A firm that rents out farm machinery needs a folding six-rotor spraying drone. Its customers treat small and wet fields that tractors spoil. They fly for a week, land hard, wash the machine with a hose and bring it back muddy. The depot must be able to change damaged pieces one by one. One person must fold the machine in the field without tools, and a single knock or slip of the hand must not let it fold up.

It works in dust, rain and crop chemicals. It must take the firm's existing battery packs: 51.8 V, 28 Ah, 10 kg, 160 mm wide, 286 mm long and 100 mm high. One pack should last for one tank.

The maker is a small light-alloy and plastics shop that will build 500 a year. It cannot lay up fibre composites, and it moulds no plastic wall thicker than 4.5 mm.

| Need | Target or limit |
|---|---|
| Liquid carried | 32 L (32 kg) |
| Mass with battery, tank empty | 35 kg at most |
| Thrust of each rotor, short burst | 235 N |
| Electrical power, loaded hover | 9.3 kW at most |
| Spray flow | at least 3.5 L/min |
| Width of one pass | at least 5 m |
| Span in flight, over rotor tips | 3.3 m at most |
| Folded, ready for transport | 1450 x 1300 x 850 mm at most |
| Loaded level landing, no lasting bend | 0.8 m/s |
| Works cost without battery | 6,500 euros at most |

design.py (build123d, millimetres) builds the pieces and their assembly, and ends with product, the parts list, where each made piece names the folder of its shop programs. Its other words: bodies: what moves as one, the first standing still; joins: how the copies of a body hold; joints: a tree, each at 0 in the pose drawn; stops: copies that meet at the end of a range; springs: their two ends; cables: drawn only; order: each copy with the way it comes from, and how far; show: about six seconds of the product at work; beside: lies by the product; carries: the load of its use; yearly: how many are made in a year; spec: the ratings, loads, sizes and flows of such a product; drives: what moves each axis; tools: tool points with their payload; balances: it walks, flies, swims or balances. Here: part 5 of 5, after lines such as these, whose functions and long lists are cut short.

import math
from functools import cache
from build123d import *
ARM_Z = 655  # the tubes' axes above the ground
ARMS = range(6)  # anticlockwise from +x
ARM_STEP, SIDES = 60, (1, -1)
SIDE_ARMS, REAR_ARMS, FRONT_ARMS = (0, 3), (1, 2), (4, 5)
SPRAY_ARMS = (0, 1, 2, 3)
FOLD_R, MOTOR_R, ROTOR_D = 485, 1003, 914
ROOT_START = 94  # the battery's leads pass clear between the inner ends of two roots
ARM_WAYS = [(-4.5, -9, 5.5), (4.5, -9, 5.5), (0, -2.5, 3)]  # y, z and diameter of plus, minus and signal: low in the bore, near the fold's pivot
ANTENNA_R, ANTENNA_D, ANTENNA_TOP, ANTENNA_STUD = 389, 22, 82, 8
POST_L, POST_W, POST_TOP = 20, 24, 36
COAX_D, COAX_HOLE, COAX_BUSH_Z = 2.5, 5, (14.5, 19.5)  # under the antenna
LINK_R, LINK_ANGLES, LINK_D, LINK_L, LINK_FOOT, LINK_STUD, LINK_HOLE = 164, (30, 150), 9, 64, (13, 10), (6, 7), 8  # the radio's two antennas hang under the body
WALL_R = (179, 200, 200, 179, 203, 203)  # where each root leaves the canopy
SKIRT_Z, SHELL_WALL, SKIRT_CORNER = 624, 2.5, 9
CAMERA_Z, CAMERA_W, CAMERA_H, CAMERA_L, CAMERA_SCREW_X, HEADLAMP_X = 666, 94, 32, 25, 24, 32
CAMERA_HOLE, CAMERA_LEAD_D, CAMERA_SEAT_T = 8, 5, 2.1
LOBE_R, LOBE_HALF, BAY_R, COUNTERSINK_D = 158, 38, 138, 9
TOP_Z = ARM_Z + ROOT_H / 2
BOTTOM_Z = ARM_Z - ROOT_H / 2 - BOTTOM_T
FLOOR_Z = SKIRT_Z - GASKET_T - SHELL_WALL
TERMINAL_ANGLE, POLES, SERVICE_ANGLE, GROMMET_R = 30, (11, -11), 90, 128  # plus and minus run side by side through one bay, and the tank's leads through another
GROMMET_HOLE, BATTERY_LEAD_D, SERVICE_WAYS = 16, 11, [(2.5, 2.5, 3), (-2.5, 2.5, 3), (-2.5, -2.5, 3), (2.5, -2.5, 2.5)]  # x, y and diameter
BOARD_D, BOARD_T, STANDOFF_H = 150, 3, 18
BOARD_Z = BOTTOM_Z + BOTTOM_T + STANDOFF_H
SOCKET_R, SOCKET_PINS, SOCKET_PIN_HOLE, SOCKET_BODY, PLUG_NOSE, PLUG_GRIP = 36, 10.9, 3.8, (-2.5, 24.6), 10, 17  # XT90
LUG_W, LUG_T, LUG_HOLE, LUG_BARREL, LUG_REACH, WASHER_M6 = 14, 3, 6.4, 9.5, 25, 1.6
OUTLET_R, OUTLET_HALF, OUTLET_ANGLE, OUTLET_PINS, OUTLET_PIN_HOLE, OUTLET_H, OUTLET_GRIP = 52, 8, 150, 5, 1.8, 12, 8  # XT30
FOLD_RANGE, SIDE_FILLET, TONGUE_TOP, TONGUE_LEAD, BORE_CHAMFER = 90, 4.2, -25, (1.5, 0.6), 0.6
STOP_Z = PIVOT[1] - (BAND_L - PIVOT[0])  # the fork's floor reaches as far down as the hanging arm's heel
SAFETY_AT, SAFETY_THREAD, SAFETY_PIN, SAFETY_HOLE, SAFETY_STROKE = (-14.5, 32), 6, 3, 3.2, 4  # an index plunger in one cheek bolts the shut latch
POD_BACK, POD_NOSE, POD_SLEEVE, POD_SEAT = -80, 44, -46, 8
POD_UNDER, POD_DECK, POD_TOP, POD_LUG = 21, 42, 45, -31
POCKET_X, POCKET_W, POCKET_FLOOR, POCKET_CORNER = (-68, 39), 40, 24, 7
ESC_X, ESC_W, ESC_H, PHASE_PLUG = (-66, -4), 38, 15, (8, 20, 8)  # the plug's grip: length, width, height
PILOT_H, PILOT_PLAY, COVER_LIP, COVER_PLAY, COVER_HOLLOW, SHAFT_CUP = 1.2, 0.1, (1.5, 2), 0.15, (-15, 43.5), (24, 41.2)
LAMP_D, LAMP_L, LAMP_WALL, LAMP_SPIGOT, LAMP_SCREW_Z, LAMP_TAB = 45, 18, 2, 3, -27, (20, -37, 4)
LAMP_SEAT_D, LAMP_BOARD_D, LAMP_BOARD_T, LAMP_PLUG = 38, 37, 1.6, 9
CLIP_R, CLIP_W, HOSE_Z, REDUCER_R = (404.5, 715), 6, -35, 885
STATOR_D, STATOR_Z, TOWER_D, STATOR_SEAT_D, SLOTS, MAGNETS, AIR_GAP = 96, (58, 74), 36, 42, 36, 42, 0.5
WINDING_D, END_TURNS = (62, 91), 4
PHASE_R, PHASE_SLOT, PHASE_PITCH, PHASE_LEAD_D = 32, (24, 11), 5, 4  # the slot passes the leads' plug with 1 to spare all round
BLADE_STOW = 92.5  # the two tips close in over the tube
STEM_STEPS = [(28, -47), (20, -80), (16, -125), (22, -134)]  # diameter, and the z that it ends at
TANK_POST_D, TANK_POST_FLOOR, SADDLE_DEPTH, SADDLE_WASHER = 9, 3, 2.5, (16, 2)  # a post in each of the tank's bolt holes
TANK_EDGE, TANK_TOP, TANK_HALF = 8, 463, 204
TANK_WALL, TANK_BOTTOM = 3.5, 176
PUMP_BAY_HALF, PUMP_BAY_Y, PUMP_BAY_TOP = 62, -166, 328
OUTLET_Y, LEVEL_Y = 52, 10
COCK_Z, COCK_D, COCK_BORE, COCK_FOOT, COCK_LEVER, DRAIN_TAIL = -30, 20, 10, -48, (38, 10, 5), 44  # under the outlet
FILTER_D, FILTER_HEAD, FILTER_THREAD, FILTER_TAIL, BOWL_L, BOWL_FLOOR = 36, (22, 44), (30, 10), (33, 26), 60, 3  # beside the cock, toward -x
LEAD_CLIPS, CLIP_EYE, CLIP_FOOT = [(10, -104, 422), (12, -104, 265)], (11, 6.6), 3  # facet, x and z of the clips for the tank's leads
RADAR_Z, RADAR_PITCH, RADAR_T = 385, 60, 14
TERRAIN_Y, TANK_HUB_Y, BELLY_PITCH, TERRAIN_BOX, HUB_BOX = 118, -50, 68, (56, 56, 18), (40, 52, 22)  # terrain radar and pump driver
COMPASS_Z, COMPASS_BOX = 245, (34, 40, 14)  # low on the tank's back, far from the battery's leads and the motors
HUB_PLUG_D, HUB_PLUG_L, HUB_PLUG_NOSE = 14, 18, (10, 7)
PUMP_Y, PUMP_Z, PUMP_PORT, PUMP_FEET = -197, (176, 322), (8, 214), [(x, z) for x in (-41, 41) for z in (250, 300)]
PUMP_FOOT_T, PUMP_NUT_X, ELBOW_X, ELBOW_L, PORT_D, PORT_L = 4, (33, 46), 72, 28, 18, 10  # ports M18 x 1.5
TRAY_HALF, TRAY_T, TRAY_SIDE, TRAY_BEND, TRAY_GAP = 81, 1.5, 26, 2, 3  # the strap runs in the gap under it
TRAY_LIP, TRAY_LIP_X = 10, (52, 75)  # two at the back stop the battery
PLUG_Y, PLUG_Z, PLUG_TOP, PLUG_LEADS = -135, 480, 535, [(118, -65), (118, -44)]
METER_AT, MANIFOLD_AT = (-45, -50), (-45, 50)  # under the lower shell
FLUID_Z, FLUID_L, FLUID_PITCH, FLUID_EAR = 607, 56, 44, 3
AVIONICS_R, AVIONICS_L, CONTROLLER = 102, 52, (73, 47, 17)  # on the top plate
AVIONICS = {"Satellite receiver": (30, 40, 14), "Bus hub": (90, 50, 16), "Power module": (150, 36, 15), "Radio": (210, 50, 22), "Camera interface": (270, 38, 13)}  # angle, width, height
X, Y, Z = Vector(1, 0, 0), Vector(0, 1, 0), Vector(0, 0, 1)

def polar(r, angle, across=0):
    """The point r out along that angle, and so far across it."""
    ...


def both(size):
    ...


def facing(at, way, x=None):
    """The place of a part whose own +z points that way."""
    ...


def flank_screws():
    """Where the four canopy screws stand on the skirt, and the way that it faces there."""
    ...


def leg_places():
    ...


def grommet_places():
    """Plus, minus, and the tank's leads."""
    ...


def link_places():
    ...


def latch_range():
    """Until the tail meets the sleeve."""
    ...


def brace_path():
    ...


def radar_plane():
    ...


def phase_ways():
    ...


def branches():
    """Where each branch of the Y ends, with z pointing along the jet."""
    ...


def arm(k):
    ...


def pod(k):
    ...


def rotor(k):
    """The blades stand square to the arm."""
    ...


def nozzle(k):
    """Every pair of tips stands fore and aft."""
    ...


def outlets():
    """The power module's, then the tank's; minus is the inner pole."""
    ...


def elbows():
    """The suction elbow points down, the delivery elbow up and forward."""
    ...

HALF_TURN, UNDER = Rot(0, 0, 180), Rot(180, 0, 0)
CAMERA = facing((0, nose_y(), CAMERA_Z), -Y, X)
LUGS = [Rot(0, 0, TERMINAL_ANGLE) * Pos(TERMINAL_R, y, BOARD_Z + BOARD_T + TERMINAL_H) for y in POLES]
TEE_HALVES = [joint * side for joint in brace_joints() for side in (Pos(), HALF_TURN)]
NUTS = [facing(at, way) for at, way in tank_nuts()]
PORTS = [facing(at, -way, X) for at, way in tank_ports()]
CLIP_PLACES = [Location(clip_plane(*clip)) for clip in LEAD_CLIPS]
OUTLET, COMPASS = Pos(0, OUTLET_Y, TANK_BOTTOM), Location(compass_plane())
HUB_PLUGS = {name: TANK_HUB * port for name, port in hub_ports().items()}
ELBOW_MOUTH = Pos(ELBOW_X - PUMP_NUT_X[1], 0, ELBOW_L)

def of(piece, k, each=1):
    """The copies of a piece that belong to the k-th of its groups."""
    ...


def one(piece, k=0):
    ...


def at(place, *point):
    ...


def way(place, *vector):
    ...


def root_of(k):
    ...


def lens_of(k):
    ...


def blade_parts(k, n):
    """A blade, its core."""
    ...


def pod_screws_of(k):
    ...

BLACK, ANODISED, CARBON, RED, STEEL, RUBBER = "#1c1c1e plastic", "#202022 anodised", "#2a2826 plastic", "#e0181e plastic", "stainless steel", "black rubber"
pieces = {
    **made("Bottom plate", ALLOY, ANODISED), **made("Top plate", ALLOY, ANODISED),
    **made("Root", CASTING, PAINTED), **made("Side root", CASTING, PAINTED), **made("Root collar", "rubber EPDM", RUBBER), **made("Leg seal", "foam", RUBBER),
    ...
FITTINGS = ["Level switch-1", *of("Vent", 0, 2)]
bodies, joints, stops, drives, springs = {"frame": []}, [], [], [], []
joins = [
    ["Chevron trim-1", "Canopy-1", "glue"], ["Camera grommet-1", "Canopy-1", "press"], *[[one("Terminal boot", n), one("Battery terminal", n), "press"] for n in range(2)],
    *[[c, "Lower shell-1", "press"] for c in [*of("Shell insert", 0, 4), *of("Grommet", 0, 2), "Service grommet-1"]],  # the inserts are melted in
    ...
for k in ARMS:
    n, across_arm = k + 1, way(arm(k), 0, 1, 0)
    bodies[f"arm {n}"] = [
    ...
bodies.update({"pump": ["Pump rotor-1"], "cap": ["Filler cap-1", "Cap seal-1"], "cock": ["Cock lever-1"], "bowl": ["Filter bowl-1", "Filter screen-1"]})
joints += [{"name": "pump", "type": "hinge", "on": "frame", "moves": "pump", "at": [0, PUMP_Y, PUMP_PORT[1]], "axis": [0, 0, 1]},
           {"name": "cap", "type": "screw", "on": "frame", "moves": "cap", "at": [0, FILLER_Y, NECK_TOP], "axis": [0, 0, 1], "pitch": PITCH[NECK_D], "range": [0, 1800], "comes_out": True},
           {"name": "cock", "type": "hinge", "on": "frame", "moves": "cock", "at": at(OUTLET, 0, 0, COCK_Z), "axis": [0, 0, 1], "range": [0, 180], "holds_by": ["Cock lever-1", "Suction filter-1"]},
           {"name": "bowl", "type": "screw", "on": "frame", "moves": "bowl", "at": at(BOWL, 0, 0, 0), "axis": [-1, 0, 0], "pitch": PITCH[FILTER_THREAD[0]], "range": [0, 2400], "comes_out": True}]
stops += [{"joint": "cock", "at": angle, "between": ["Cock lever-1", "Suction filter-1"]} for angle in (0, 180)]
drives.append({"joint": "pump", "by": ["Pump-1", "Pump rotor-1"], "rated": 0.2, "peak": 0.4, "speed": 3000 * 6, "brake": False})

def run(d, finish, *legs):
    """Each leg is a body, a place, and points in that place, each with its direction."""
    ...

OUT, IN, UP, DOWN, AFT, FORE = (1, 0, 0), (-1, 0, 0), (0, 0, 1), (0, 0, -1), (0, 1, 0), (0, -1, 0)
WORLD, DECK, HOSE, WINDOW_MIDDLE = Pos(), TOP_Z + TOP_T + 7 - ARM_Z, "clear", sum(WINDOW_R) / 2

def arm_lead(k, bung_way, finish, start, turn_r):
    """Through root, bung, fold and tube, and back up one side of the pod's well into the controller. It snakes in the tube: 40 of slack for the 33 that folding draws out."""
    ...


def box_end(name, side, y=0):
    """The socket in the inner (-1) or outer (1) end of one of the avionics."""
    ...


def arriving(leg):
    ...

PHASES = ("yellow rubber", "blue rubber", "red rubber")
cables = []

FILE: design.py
for k in ARMS:
    plug_z, body = BOARD_Z + BOARD_T + 5.4 - ARM_Z, f"arm {k + 1}"
    for bung_way, pin, colour in zip(ARM_WAYS, both(SOCKET_PINS), ("red rubber", RUBBER)):
        cables.append(arm_lead(k, bung_way, colour, [((SOCKET_R + SOCKET_BODY[1] + PLUG_GRIP, pin, plug_z), OUT)], 18))
    end = 1 if k in (0, 1, 5) else -1
    socket_at = Vector(end * (CONTROLLER[0] / 2 - 1.5), 12 * math.sin(math.radians(ARM_STEP * k)), 0).rotate(Axis.Z, -ARM_STEP * k)
    start = [((socket_at.X, socket_at.Y, DECK), tuple((X * end).rotate(Axis.Z, -ARM_STEP * k))), ((WINDOW_MIDDLE, 0, DECK - 11), DOWN), ((ROOT_START, 0, 11), OUT)]
    cables.append(arm_lead(k, ARM_WAYS[2], "white rubber", start, 11))
    for (x, y), colour in zip(phase_ways(), PHASES):  # the loop in the well lets motor and cover be lifted by 60 to reach the plug
        r, mouth, high = 3 * PHASE_LEAD_D, ESC_X[1] + PHASE_PLUG[0], POCKET_FLOOR + ESC_H / 2
        cables.append(run(PHASE_LEAD_D, colour, (body, pod(k), [((mouth, y, high), OUT), ((mouth + r, y, high - r), DOWN), ((x - 2 * r + 2, y, 0), DOWN), ((x - r + 1, y, -r), OUT), ((x, y, 0), UP),
                                                                 ((x, y, POD_DECK - COVER_LIP[1]), UP), ((x, y, STATOR_Z[0] - END_TURNS), UP)])))
    cables.append(run(2, RUBBER, (body, pod(k), [((ESC_X[1], 14, POCKET_FLOOR + 3), OUT), ((POD_SEAT + 8, 10, 16), DOWN), ((POD_NOSE - LAMP_SPIGOT - LAMP_BOARD_T, LAMP_PLUG, 0), OUT)])))

# The battery's leads loop under the belly as a pair, so that their fields cancel; they have over 100 of slack, and their plug needs 40 to come clear.
LOOP_Z, LOOP_X = 577, (22, 34)
LOOPS = [[((plug[0] - 42, plug[1], LOOP_Z), IN), ((x, 4, LOOP_Z), AFT), ((grommet[0] - 40, grommet[1], LOOP_Z), OUT)] for x, plug, grommet in zip(LOOP_X, PLUG_LEADS, grommet_places())]
for plug, loop, grommet, lug, colour in zip(PLUG_LEADS, LOOPS, grommet_places(), LUGS, ("red rubber", RUBBER)):
    cables.append(run(BATTERY_LEAD_D, colour, ("frame", WORLD, [((*plug, PLUG_TOP), UP), *loop, ((*grommet, FLOOR_Z - 1.5), UP), ((*grommet, FLOOR_Z + SHELL_WALL + 2), UP)]),
                      ("frame", lug, [((LUG_REACH, 0, LUG_BARREL / 2 - 0.5), IN)])))


def through_the_shell(n):
    """Down one way of the service grommet."""
    (x, y), (dx, dy, _) = grommet_places()[2], SERVICE_WAYS[n]
    return [((x + dx, y + dy, z), DOWN) for z in (BOTTOM_Z + 6, FLOOR_Z - 2)]


def at_the_hub(name, x=0, y=0):
    """The tail of one of the tank hub's plugs."""
    return ("frame", HUB_PLUGS[name], [((x, y, HUB_PLUG_L), UP)])


def down_the_tank(n):
    """From the grommet down the tank's back, through both clips, to the hub under it."""
    step, (x, y) = 3.2 * (1 - n), grommet_places()[2]
    upper, lower = [(at(place, CLIP_EYE[0] + step, 0, CLIP_EYE[1]), way(place, *AFT)) for place in CLIP_PLACES]
    back = step - 100
    return [("frame", WORLD, through_the_shell(n) + [((x + step - 64, y + 34, 530), (-0.6, 0.4, -1)), ((back, 200, TANK_TOP - 6), (0, 1, -1.1)), upper, ((back, 266, 386), (0, 1, -1.1)), ((back, 284, 348), DOWN),
                                                     ((back, 254, 303), (0, -1, -1)), lower, ((back, 130, 201), (0, -1, -0.88)), ((back + 12, 70, belly + 12), (0.3, -1, -0.15)), ((back + 36, -6, belly + 4), (0.3, -1, -0.1))]), arriving(at_the_hub("supply", 0, step))]


belly = TANK_BOTTOM - HUB_BOX[2] / 2
for n, (side, colour) in enumerate(((1, "red rubber"), (-1, RUBBER))):
    pins, apart = [("frame", place, [((side * OUTLET_PINS / 2, 0, OUTLET_H + OUTLET_GRIP), UP)]) for place in outlets()], side * 1.6
    outward = (*polar(1, OUTLET_ANGLE), 0)
    cables += [
        run(3, colour, pins[0], ("frame", WORLD, [((*polar(OUTLET_R + 12, OUTLET_ANGLE, 6), TOP_Z + 1 - apart), outward), ((*polar(110, OUTLET_ANGLE, apart), ARM_Z + 8), outward), ((*polar(152, OUTLET_ANGLE, apart), ARM_Z + 22), UP)]),
            arriving(box_end("Power module", 1, apart))),
        run(3, colour, pins[1], ("frame", WORLD, [((-30, 48, TOP_Z + apart), (1, 1, 0)), ((apart, ROOT_START + 12, ARM_Z + 6), AFT)]), *down_the_tank(n))]
for n, colour in enumerate(PHASES):
    step = 3.2 * (n - 1)
    cables.append(run(3, colour, at_the_hub("pump", step), ("frame", WORLD, [((-54, -88, belly + step), FORE), ((-34, -135, belly + 13 + step), (0.5, -1, 0.4)), ((-12, PUMP_Y + 24, PUMP_Z[0] + 26 + step), FORE)])))
cables += [
    run(3, RUBBER, box_end("Bus hub", 1, 6), ("frame", WORLD, [((-5, BAY_R + 14, ARM_Z + 22), DOWN)]), *down_the_tank(2)),
    run(2.5, RUBBER, box_end("Bus hub", 1, -6), ("frame", WORLD, [((5, BAY_R + 14, ARM_Z + 22), DOWN), *through_the_shell(3), ((2, 100, FLOOR_Z - 5), FORE), ((0, -10, FLOOR_Z - 5), FORE),
                                                                 ((METER_AT[0] + 17, METER_AT[1] + 15, FLUID_Z), IN)])),
    run(3, RUBBER, at_the_hub("terrain"), ("frame", WORLD, [((62, -20, belly + 3), AFT), ((58, 85, belly + 3), AFT), ((TERRAIN_BOX[0] / 2, TERRAIN_Y, belly), IN)])),
    run(3, RUBBER, at_the_hub("compass"), ("frame", WORLD, [((70, -30, belly + 8), AFT), ((66, 120, belly + 10), (-0.1, 1, 0.1)), ((50, 195, 205), (-0.1, 1, 1))]),
        ("frame", COMPASS, [((COMPASS_BOX[0] / 2, 0, -COMPASS_BOX[2] / 2), IN)])),
    run(2.5, RUBBER, at_the_hub("level"), ("frame", WORLD, [((54, -14, belly), AFT), ((6, LEVEL_Y, belly), IN)])),
    run(3, RUBBER, at_the_hub("obstacle"), ("frame", WORLD, [((-66, -84, belly + 4), FORE), ((-52, -146, belly + 19), (0, -1, 0.6)), ((-53, PUMP_BAY_Y - 14, 250), UP), ((-46, -208, PUMP_BAY_TOP - 9), (0.5, -1, 0.2)),
                                                             ((-16, -236, PUMP_BAY_TOP - 6), (1, -0.6, 0.2)), ((0, -244, PUMP_BAY_TOP + 12), UP)]), ("frame", Location(radar_plane()), [((0, -RADAR_PITCH / 2 - 5, 5), AFT)]))]


def deck_lead(d, first, second, *between):
    return run(d, "white rubber", first, ("frame", Pos(0, 0, ARM_Z + DECK), list(between)), arriving(second))


def controller_end(side, y):
    return ("frame", Pos(0, 0, ARM_Z + DECK), [((side * (CONTROLLER[0] / 2 - 1.5), y, 0), (side, 0, 0))])


cables += [
    deck_lead(3, box_end("Power module", -1, 6), controller_end(-1, 15)), deck_lead(3, box_end("Power module", -1, -6), box_end("Bus hub", -1, 15)),
    deck_lead(3, box_end("Bus hub", -1, -15), controller_end(1, 15), ((40, 38, 0), (1, -1, 0))), deck_lead(3, box_end("Satellite receiver", -1), controller_end(1, 5)),
    deck_lead(3, box_end("Bus hub", -1, -5), box_end("Camera interface", -1), ((4, 24, 16), FORE), ((2, -24, 16), FORE)),
    deck_lead(3, box_end("Bus hub", -1, 5), box_end("Radio", -1), ((-8, 26, 16), (-0.3, -1, 0)), ((-36, -18, 16), (-1, -0.8, 0))),
    deck_lead(4, box_end("Camera interface", -1, -9), box_end("Radio", -1, 8), ((-32, -44, 6), (*polar(1, 150), 0)))]  # video

# The camera's lead carries video and the headlamps' supply. Its two loose turns in the nose let the canopy be lifted by 300 and laid aside before it is unplugged.
COIL_AT, COIL_R, COIL_QUARTERS = (-5, -166), 20, 8
coil = [((*polar(COIL_R, -90 * n), (CAMERA_Z - ARM_Z - DECK) * n / COIL_QUARTERS), (*polar(1, -90 * n - 90), 0)) for n in range(COIL_QUARTERS + 1)]
cables.append(run(CAMERA_LEAD_D, RUBBER, box_end("Camera interface", 1, 8), ("frame", Pos(*COIL_AT, ARM_Z + DECK), coil), ("frame", CAMERA, [((0, 0, -5), UP), ((0, 0, 0), UP)])))

# From each dipole's stud up through the bottom plate: one coax crosses over the avionics to the radio, the other follows the rim.
studs, high = [[((*p, z), UP) for z in (FLOOR_Z + LINK_STUD[1], TOP_Z - 10)] for p in link_places()], ARM_Z + DECK + 21
along = (*polar(-1, LINK_ANGLES[0]), 0)
cables += [
    run(COAX_D, RUBBER, ("frame", WORLD, studs[0] + [((*polar(r, LINK_ANGLES[0], y), z), along) for r, y, z in ((134, 0, high - 8), (40, 12, high), (-30, 14, high))]), arriving(box_end("Radio", -1, -14))),
    run(COAX_D, RUBBER, ("frame", WORLD, studs[1] + [((*polar(152, angle), ARM_Z + DECK + 1), (*polar(1, angle + 90), 0)) for angle in (165, 180, 195)]), arriving(box_end("Radio", 1, -17)))]

for name, lane, sense in (("Radio", 0, 1), ("Camera interface", 2, 1), ("Satellite receiver", 0, -1)):
    for n, colour in enumerate(("red rubber", RUBBER), lane):
        y, r, angles = sense * (11 - 2.1 * n), 138 + 2.1 * n, range(AVIONICS["Power module"][0] + 15 * sense, AVIONICS[name][0], 15 * sense)
        rim = [((*polar(r, angle), ARM_Z + DECK + 5), (*polar(sense, angle + 90), 0)) for angle in angles]
        cables.append(run(2, colour, box_end("Power module", 1, y), ("frame", WORLD, rim), arriving(box_end(name, 1, -y))))

for k, y in zip(SIDE_ARMS, (-8, 8)):
    over = [((*polar(6 - WINDOW_MIDDLE, 0, 9), ARM_Z + DECK + 6), UP), ((0, 30, ARM_Z + DECK + 16), OUT)] if k else [((WINDOW_MIDDLE - 6, 9, ARM_Z + DECK - 8), UP)]
    cables.append(run(COAX_D, RUBBER, ("frame", arm(k), [((ANTENNA_R, 0, POST_TOP - 12), DOWN), ((ANTENNA_R, 0, COAX_BUSH_Z[0]), DOWN), ((ANTENNA_R - 14, 3, 6), IN), ((ROOT_START, (-1 if k else 1) * 8, 12), IN)]),
                      ("frame", WORLD, over), arriving(box_end("Satellite receiver", -1, y))))

# Liquid: tank, cock, suction filter, pump, flow meter, manifold, and a hose along each of four arms to its nozzle.
cables += [
    run(12, HOSE, ("frame", OUTLET, [((-FILTER_TAIL[0], y - FILTER_TAIL[1], COCK_Z), FORE) for y in (10, 0)]), ("frame", WORLD, [((20, -55, 143), (1, -1, 0)), ((ELBOW_X + 3, PUMP_Y + 48, 143), FORE)]),
        ("frame", elbows()[0] * ELBOW_MOUTH, [((0, 0, 0), DOWN)])),
    run(12, HOSE, ("frame", elbows()[1] * ELBOW_MOUTH, [((0, 0, 0), UP)]),
        ("frame", WORLD, [((-82, -238, 285), (-0.3, -0.2, 1)), ((-146, -192, 372), (-0.4, 0.6, 0.7)), ((-156, -134, 470), (0.1, 0.4, 1)), ((-90, -115, 560), (1, -0.2, 0.6)), ((METER_AT[0], METER_AT[1] - FLUID_L / 2 + 10, FLUID_Z), AFT)])),
    run(12, HOSE, ("frame", WORLD, [((METER_AT[0], METER_AT[1] + FLUID_L / 2 - 10, FLUID_Z), AFT), ((MANIFOLD_AT[0], MANIFOLD_AT[1] - FLUID_L / 2 + 10, FLUID_Z), AFT)]))]
# The hose of arm 3 leaves the manifold across its own way: it turns in a wide bow, so that it can't kink, and comes back inside the leg.
BOW = [((MANIFOLD_AT[0] + x, MANIFOLD_AT[1] + y, FLUID_Z), heading) for x, y, heading in ((-17, 11, IN), (-41, 50, (0.5, 1, 0)), (-30, 92, (-0.3, 1, 0)))]
for k, (side, y) in zip(SPRAY_ARMS, ((1, -11), (1, 11), (-1, 11), (-1, -11))):
    body, low = f"arm {k + 1}", FLUID_Z - ARM_Z
    past_the_leg = [((158, 10, low), OUT)] if k == REAR_ARMS[0] else []
    bow = BOW if k == REAR_ARMS[1] else []
    cables.append(run(8, HOSE, ("frame", WORLD, [((MANIFOLD_AT[0] + side * 12, MANIFOLD_AT[1] + y, FLUID_Z), (side, 0, 0)), *bow]),
                      ("frame", arm(k), past_the_leg + [((WALL_R[k] + 5, 0, low), OUT), ((CLIP_R[0], 0, HOSE_Z), OUT), ((FOLD_R - 35, 0, STOP_Z - 5), (1, 0, -0.2))]),
                      (body, arm(k), [((CLIP_R[1] - 90, 0, HOSE_Z - 12), OUT), ((CLIP_R[1], 0, HOSE_Z), OUT), ((REDUCER_R - 12, 0, HOSE_Z), OUT)])))
    cables.append(run(6, HOSE, (body, arm(k), [((REDUCER_R + 12, 0, HOSE_Z), OUT)]),
                      (body, pod(k), [((-75, 0, HOSE_Z), OUT), ((-30, 0, -58), (1, 0, -0.8)), ((-7, 0, -79), (0.7, 0, -1)), ((0, 0, -102), DOWN), ((0, 0, STEM_STEPS[-1][1] + 2), DOWN)])))


# ---------------------------------------------------------------- order of assembly

def put(copies, towards=None, travel=40, place=WORLD):
    """Comes from that side of the place."""
    copies = [copies] if isinstance(copies, str) else list(copies)
    return {"put": copies, **({"from": way(place, *towards), "travel": travel} if towards else {})}


def group(name, steps, towards, travel, place=WORLD):
    return [{"group": name, "steps": steps}, put("@" + name, towards, travel, place)]


def sleeve_screws(k, n):
    """The locating screws clock the n-th sleeve before it is pinched."""
    aft, fore = of("Locating screw", n, 2)
    return [put(aft, AFT, 20, arm(k)), put(fore, FORE, 20, arm(k)), put(of("Pinch screw", n, 2), AFT, 40, arm(k))]


def root_steps(k):
    def p(copies, *how):
        return put(copies, *how, place=arm(k))

    steps = [p(root_of(k)), p(of("Root dowel", k, 2), DOWN, 20), p(one("Root collar", k), OUT, 320)]
    if k in SIDE_ARMS:
        n = SIDE_ARMS.index(k)
        steps += [p(one("Antenna mount", n), OUT, 110), p(one("Antenna screw", n), AFT), p(one("Coax grommet", n), UP), p(one("Antenna", n), UP)]
    if k in SPRAY_ARMS:
        steps.append(p(one("Hose clip", 2 * k), OUT, 90))
    steps += [p(one("Inner hinge", k), OUT, 80), *sleeve_screws(k, 2 * k), p(one("Fold seal", k), OUT)]
    return group(f"root {k + 1}", steps, UP, 60)


def motor_steps(k):
    """The stator comes with its leads and their plug, which is fed down through the slots of base and cover before the slit grommet closes them."""
    bell = [put(one("Bell", k)), put(one("Motor shaft", k), UP, 50), put(one("Yoke", k), DOWN), put(one("Magnet ring", k), DOWN)]
    bearings = [put([one("Bearing outer ring", 2 * k + n), one("Bearing inner ring", 2 * k + n)], side) for n, side in enumerate((DOWN, UP))]
    steps = [put(one("Motor base", k)), bearings[0], put(one("Bearing spacer", k), UP), bearings[1], put([one("Stator core", k), one("Stator winding", k)], UP), *group(f"bell {k + 1}", bell, UP, 50),
             put(one("Shaft clip", k), IN, 60, rotor(k)), put(one("Pod cover", k), DOWN), put(one("Lead grommet", k), DOWN, 20)]
    build, lower = group(f"motor {k + 1}", steps, UP, 40)
    plug = {"put": [one("Phase plug", k)], "path": [[12 * c for c in way(arm(k), *OUT)], [0, 0, 30]]}  # mated while motor and cover are held over the open pod
    return [build, plug, lower]


def arm_steps(k):
    def p(copies, *how):
        return put(copies, *how, place=arm(k))

    keys = of("Pod locating screw", k, 4)
    steps = [p(one("Pod", k)), p(one("Speed controller", k), UP), p(one("Pod gasket", k), UP), *motor_steps(k), p(of("Motor screw", k, 4), DOWN, 60), p(of("Cover screw", k, 2), UP),
             p(one("Lamp board", k), OUT), p(lens_of(k), OUT), p(one("Lamp screw", k), OUT), p(one("Arm tube", k), IN, 100), p(keys[:2], AFT, 20), p(keys[2:], FORE, 20), p(pod_screws_of(k), AFT)]
    if k in SPRAY_ARMS:
        steps += [*group(f"stem {k + 1}", [p(one("Nozzle mount", k)), p(one("Nozzle stem", k), DOWN), p(one("Stem screw", k), UP), p(one("Stem lock screw", k), OUT, 20)], DOWN, 40),
                  p(of("Mount screw", k, 2), AFT), p([one("Nozzle body", k), one("Nozzle collet", k), *of("Nozzle tip", k, 2), *of("Nozzle cap", k, 2)], DOWN),
                  *[p(screw, side, 20) for screw, side in zip(of("Nozzle screw", k, 2), (AFT, FORE))], p(one("Hose clip", 2 * k + 1), IN, 240),
                  p([one(piece, k) for piece in ("Reducer", "Large collet", "Small collet")], DOWN)]
    steps += [*group(f"knuckle {k + 1}", [p(one("Outer hinge", k)), p(one("Fold bush", k), FORE), p(one("Catch screw", k), IN)], IN, 80, arm(k)), *sleeve_screws(k, 2 * k + 1)]
    plug = p(one("Motor plug", k), OUT, FOLD_R)  # threaded in through hinge and root, and mated through the top plate's window
    return [plug, p(one("Root bung", k), OUT, 30), *group(f"outer arm {k + 1}", steps, OUT, 40, arm(k)), p(one("Fold pin", k), AFT, 50), p(one("Fold washer", k), FORE), p(one("Fold nut", k), FORE),
            p(one("Latch spring", k), UP), p(one("Latch", k), UP), p(one("Latch pin", k), AFT), p([one("Safety plunger", k), one("Safety pin", k)], AFT, 20)]


def rotor_steps(k):
    """The washers are pressed on each blade's bush, and the disc springs are greased onto each bolt, beforehand."""
    steps = [put(one("Hub", k), UP), put(of("Hub screw", k, 4), UP)]
    for n in range(2):
        blade, blade_core, bush, lower, upper = blade_parts(k, n)
        steps += group(f"blade {k + 1}{'ab'[n]}", [put(bush), put(blade_core, UP, 20), put(blade, UP, 40), put(lower, DOWN, 10), put(upper, UP, 10)], UP, 40)
    springs = of("Disc spring", k, 4)
    bolts = [group(f"bolt {k + 1}{'ab'[n]}", [put(one("Blade bolt", 2 * k + n)), put(springs[2 * n + 1], DOWN), put(springs[2 * n], DOWN)], UP, 40) for n in range(2)]
    return steps + [put(one("Hub strap", k), UP), *bolts[0], *bolts[1]]


def loop_steps(n):
    """One side of the landing gear; the second is the first turned round. It is brought under the tank's shelf, and lifted into the posts' saddles."""
    place = HALF_TURN if n else WORLD
    sleeves = [put(sleeve, side, 100) for sleeve, side in zip(of("Skid sleeve", n, 2), (FORE, AFT))]
    joiners = [put(joiner, side, 60) for joiner, side in zip(of("Skid joiner", n, 2), (FORE, AFT))]
    halves = [put(one("Brace end", m), AFT, 20, TEE_HALVES[m]) for m in range(4 * n, 4 * n + 4)]
    screws = [put(of("Brace end screw", m, 3), AFT, 20, TEE_HALVES[m]) for m in range(4 * n, 4 * n + 4)]
    start, bend = map(Vector, brace_path()[:2])
    steps = [put(one("Skid", n)), *joiners, *sleeves, put(one("Leg A", n), FORE, 90, place), put(one("Leg B", n), AFT, 90, place), put(of("Skid screw", n, 4), IN, 20, place), put(one("Brace", n), tuple((bend - start).cross(Y)), 40, place), *halves, *screws]
    return [{"group": f"loop {n + 1}", "steps": steps}, {"put": [f"@loop {n + 1}"], "path": [[0, 0, -2 * SADDLE_DEPTH], [120 * c for c in way(place, *OUT)]]}]


def tank_steps():
    screws = [put(of("Tank screw", n, 4), UP, 20, NUTS[4 * n]) for n in range(4)]
    elbow_steps = [put([one(piece, n) for piece in ("Union nut", "Elbow", "Elbow collet")], side, 15) for n, side in enumerate((OUT, IN))]
    pump = group("pump", [put(["Pump-1", "Pump rotor-1", *of("Pump eyelet", 0, 2), "Bleed collet-1", "Bleed tube-1", "Bleed plug-1"]), *elbow_steps], FORE, 100)
    ports = [put(c, DOWN, 50, place) for n, place in enumerate(PORTS) for c in (one("Tank bushing", n), FITTINGS[n])]
    clips = [put(c, UP, 20, place) for n, place in enumerate(CLIP_PLACES) for c in (one("Lead clip", n), one("Tank screw", 16 + n))]
    plugs = [put(one("Hub plug", n), UP, 20, place) for n, place in enumerate(HUB_PLUGS.values())]
    inserts = [put(one("Tank insert", n), UP, 15, place) for n, place in enumerate(NUTS)]
    return [put("Tank-1"), *inserts, put("Filler neck-1", UP), put("Outlet boss-1", DOWN), *ports, *clips, put(of("Tray spacer", 0, 4), UP), put("Battery tray-1", UP, 80), screws[0],
            put("Obstacle radar-1", UP, 30, NUTS[4]), screws[1], *pump, screws[2], put(["Terrain radar-1", "Tank hub-1"], DOWN), screws[3], *plugs,
            put("Compass-1", DOWN, 20, COMPASS), put(of("Tank screw", 9, 2), DOWN, 20, COMPASS), put(["Suction filter-1", "Cock lever-1", "Filter bowl-1", "Filter screen-1"], DOWN),
            put("Filler strainer-1", UP, 60), put(["Filler cap-1", "Cap seal-1"], UP), put(of("Tank post", 0, 4), DOWN, 60), *loop_steps(0), *loop_steps(1),
            put(of("Tank washer", 0, 4), UP, 100), put(of("Tank bolt", 0, 4), UP, 100), put(of("Saddle washer", 0, 4), DOWN, 20), put(of("Tank nut", 0, 4), DOWN, 20)]


FLANKS = [facing(*spot) for spot in flank_screws()]
order = [
    put("Bottom plate-1"), put(of("Leg socket", 0, 4), DOWN), put(of("Socket screw", 0, 16), UP), put(of("Standoff", 0, 3), UP), put(of("Standoff screw", 0, 3), DOWN),
    *group("board", [put("Distribution board-1"), put(of("Motor socket", 0, 6) + of("Outlet socket", 0, 2) + of("Battery terminal", 0, 2), UP)], UP, 40), put(of("Board screw", 0, 3), UP),
    *[step for k in ARMS for step in root_steps(k)], put(of("Bottom screw", 0, 30), DOWN), put("Top plate-1", UP), put(of("Top pin", 0, 6), UP), put(of("Top screw", 0, 36), UP),
    *group("lower shell", [put("Lower shell-1"), *[put(one("Shell insert", n), UP, 20, place) for n, place in enumerate(FLANKS)], put("Canopy gasket-1", UP), put(of("Leg seal", 0, 4), UP),
                           put(of("Link antenna", 0, 2), DOWN), put(of("Link nut", 0, 2), UP)], DOWN, 70),
    put(of("Shell screw", 0, 6), DOWN), put(["Flow meter-1", "Manifold-1"], DOWN), put(of("Meter screw", 0, 4), DOWN), put([*of("Grommet", 0, 2), "Service grommet-1"], DOWN, 20),
    {"put": of("Battery lug", 0, 2), "path": [[0, 0, 1], [*polar(-6, TERMINAL_ANGLE), 0], [0, 0, 40]]},  # down through the window, then out under the plate
    *[put(of(piece, 0, 2), UP) for piece in ("Terminal washer", "Terminal screw", "Terminal boot")],
    *group("undercarriage", tank_steps(), DOWN, 60),
    *[put(one(piece, n), (math.copysign(1, x) * side, 0, 0), travel) for n, (x, _) in enumerate(leg_places()) for piece, side, travel in (("Leg bolt", 1, 45), ("Leg nut", -1, 20))],
    *[step for k in ARMS for step in arm_steps(k)], put(of("Outlet plug", 0, 2), UP),
    put([one(name) for name in ("Flight controller", *AVIONICS)], UP),
    *group("canopy", [put("Canopy-1"), put("Chevron trim-1", UP), put("Camera grommet-1", AFT, 20), put(["Camera-1", "Camera lens-1", *of("Headlamp", 0, 2)], FORE), put(of("Camera screw", 0, 2), AFT)], UP, 110),
    *[put(one("Canopy screw", n), UP, 20, place) for n, place in enumerate(FLANKS)],
    *[step for k in ARMS for step in rotor_steps(k)],
    {"put": ["Battery-1", "Power button-1", *of("Battery window", 0, 2), *of("Charge lamp", 0, 4), *of("Battery side", 0, 2)], "path": [[0, 0, TRAY_LIP - TRAY_T], [0, -400, 0]]},
    {"put": ["Battery strap-1"], "in_place": "tied"}, {"put": ["Battery plug-1"], "path": [[14.5, 0, 0], [0, 24, 0], [10, 0, 14], [200, 0, 0]]}, put(of("Blade holder", 0, 6), UP)]


def all_arms(joint, value):
    return {joint.format(k + 1): value for k in ARMS}


SWINGS = {**all_arms("blade {}a", BLADE_STOW), **all_arms("blade {}b", -BLADE_STOW)}
show = [
    {"move": {**all_arms("rotor {}", 1800), "pump": 1800}, "seconds": 3, "steady": True},
    {"move": SWINGS, "seconds": 0.8},
    {"move": all_arms("safety {}", SAFETY_STROKE), "seconds": 0.2},
    {"move": all_arms("latch {}", latch_range()), "seconds": 0.3},
    {"move": all_arms("fold {}", FOLD_RANGE), "seconds": 1.6},
    {"move": all_arms("latch {}", 0), "seconds": 0.2},
    {"move": all_arms("safety {}", 0), "seconds": 0.1}]

# Each rotor lifts 118 N at 2870 rpm and 4.5 N m, a sixth of the 72 kg at take-off, and 235 N at 4040 rpm and 9 N m. Eight tips pass 4.3 L/min at 0.25 MPa.
product = {
    "name": "Folding crop-spraying hexacopter, 32 L", "yearly": 500, "balances": True,
    "pieces": pieces, "bodies": bodies, "joins": joins, "joints": joints, "stops": stops, "springs": springs, "drives": drives, "cables": cables, "order": order, "show": show,
    "beside": of("Blade holder", 0, 6),
    "tools": [{"on": "Tank-1", "at": [0, 0, 330], "payload_kg": 32}],
    "carries": [{"on": ["Tank-1"], "newtons": 314}],  # 32 L of water
    "spec": {"size": [None, None, 760], "grams": 35000,
             "volts": 51.8, "watts": 9300, "loads": [{"on": "Hub-1", "newtons": 235, "way": [0, 0, 1]}],  # loaded hover; one rotor's full thrust
             "flows": [{"of": "water", "bar": 6, "in": [0, OUTLET_Y, TANK_BOTTOM + 10], "out": at(nozzle(0) * branches()[0], 0, 0, 8), "open": {"cock": 0}, "shut": {"cock": 90}, "bore": 4},
                       {"of": "water", "in": [0, OUTLET_Y, TANK_BOTTOM + 10], "out": at(OUTLET, DRAIN_TAIL - 2, 0, COCK_Z), "open": {"cock": 180}, "shut": {"cock": 0}, "bore": 8}]}}
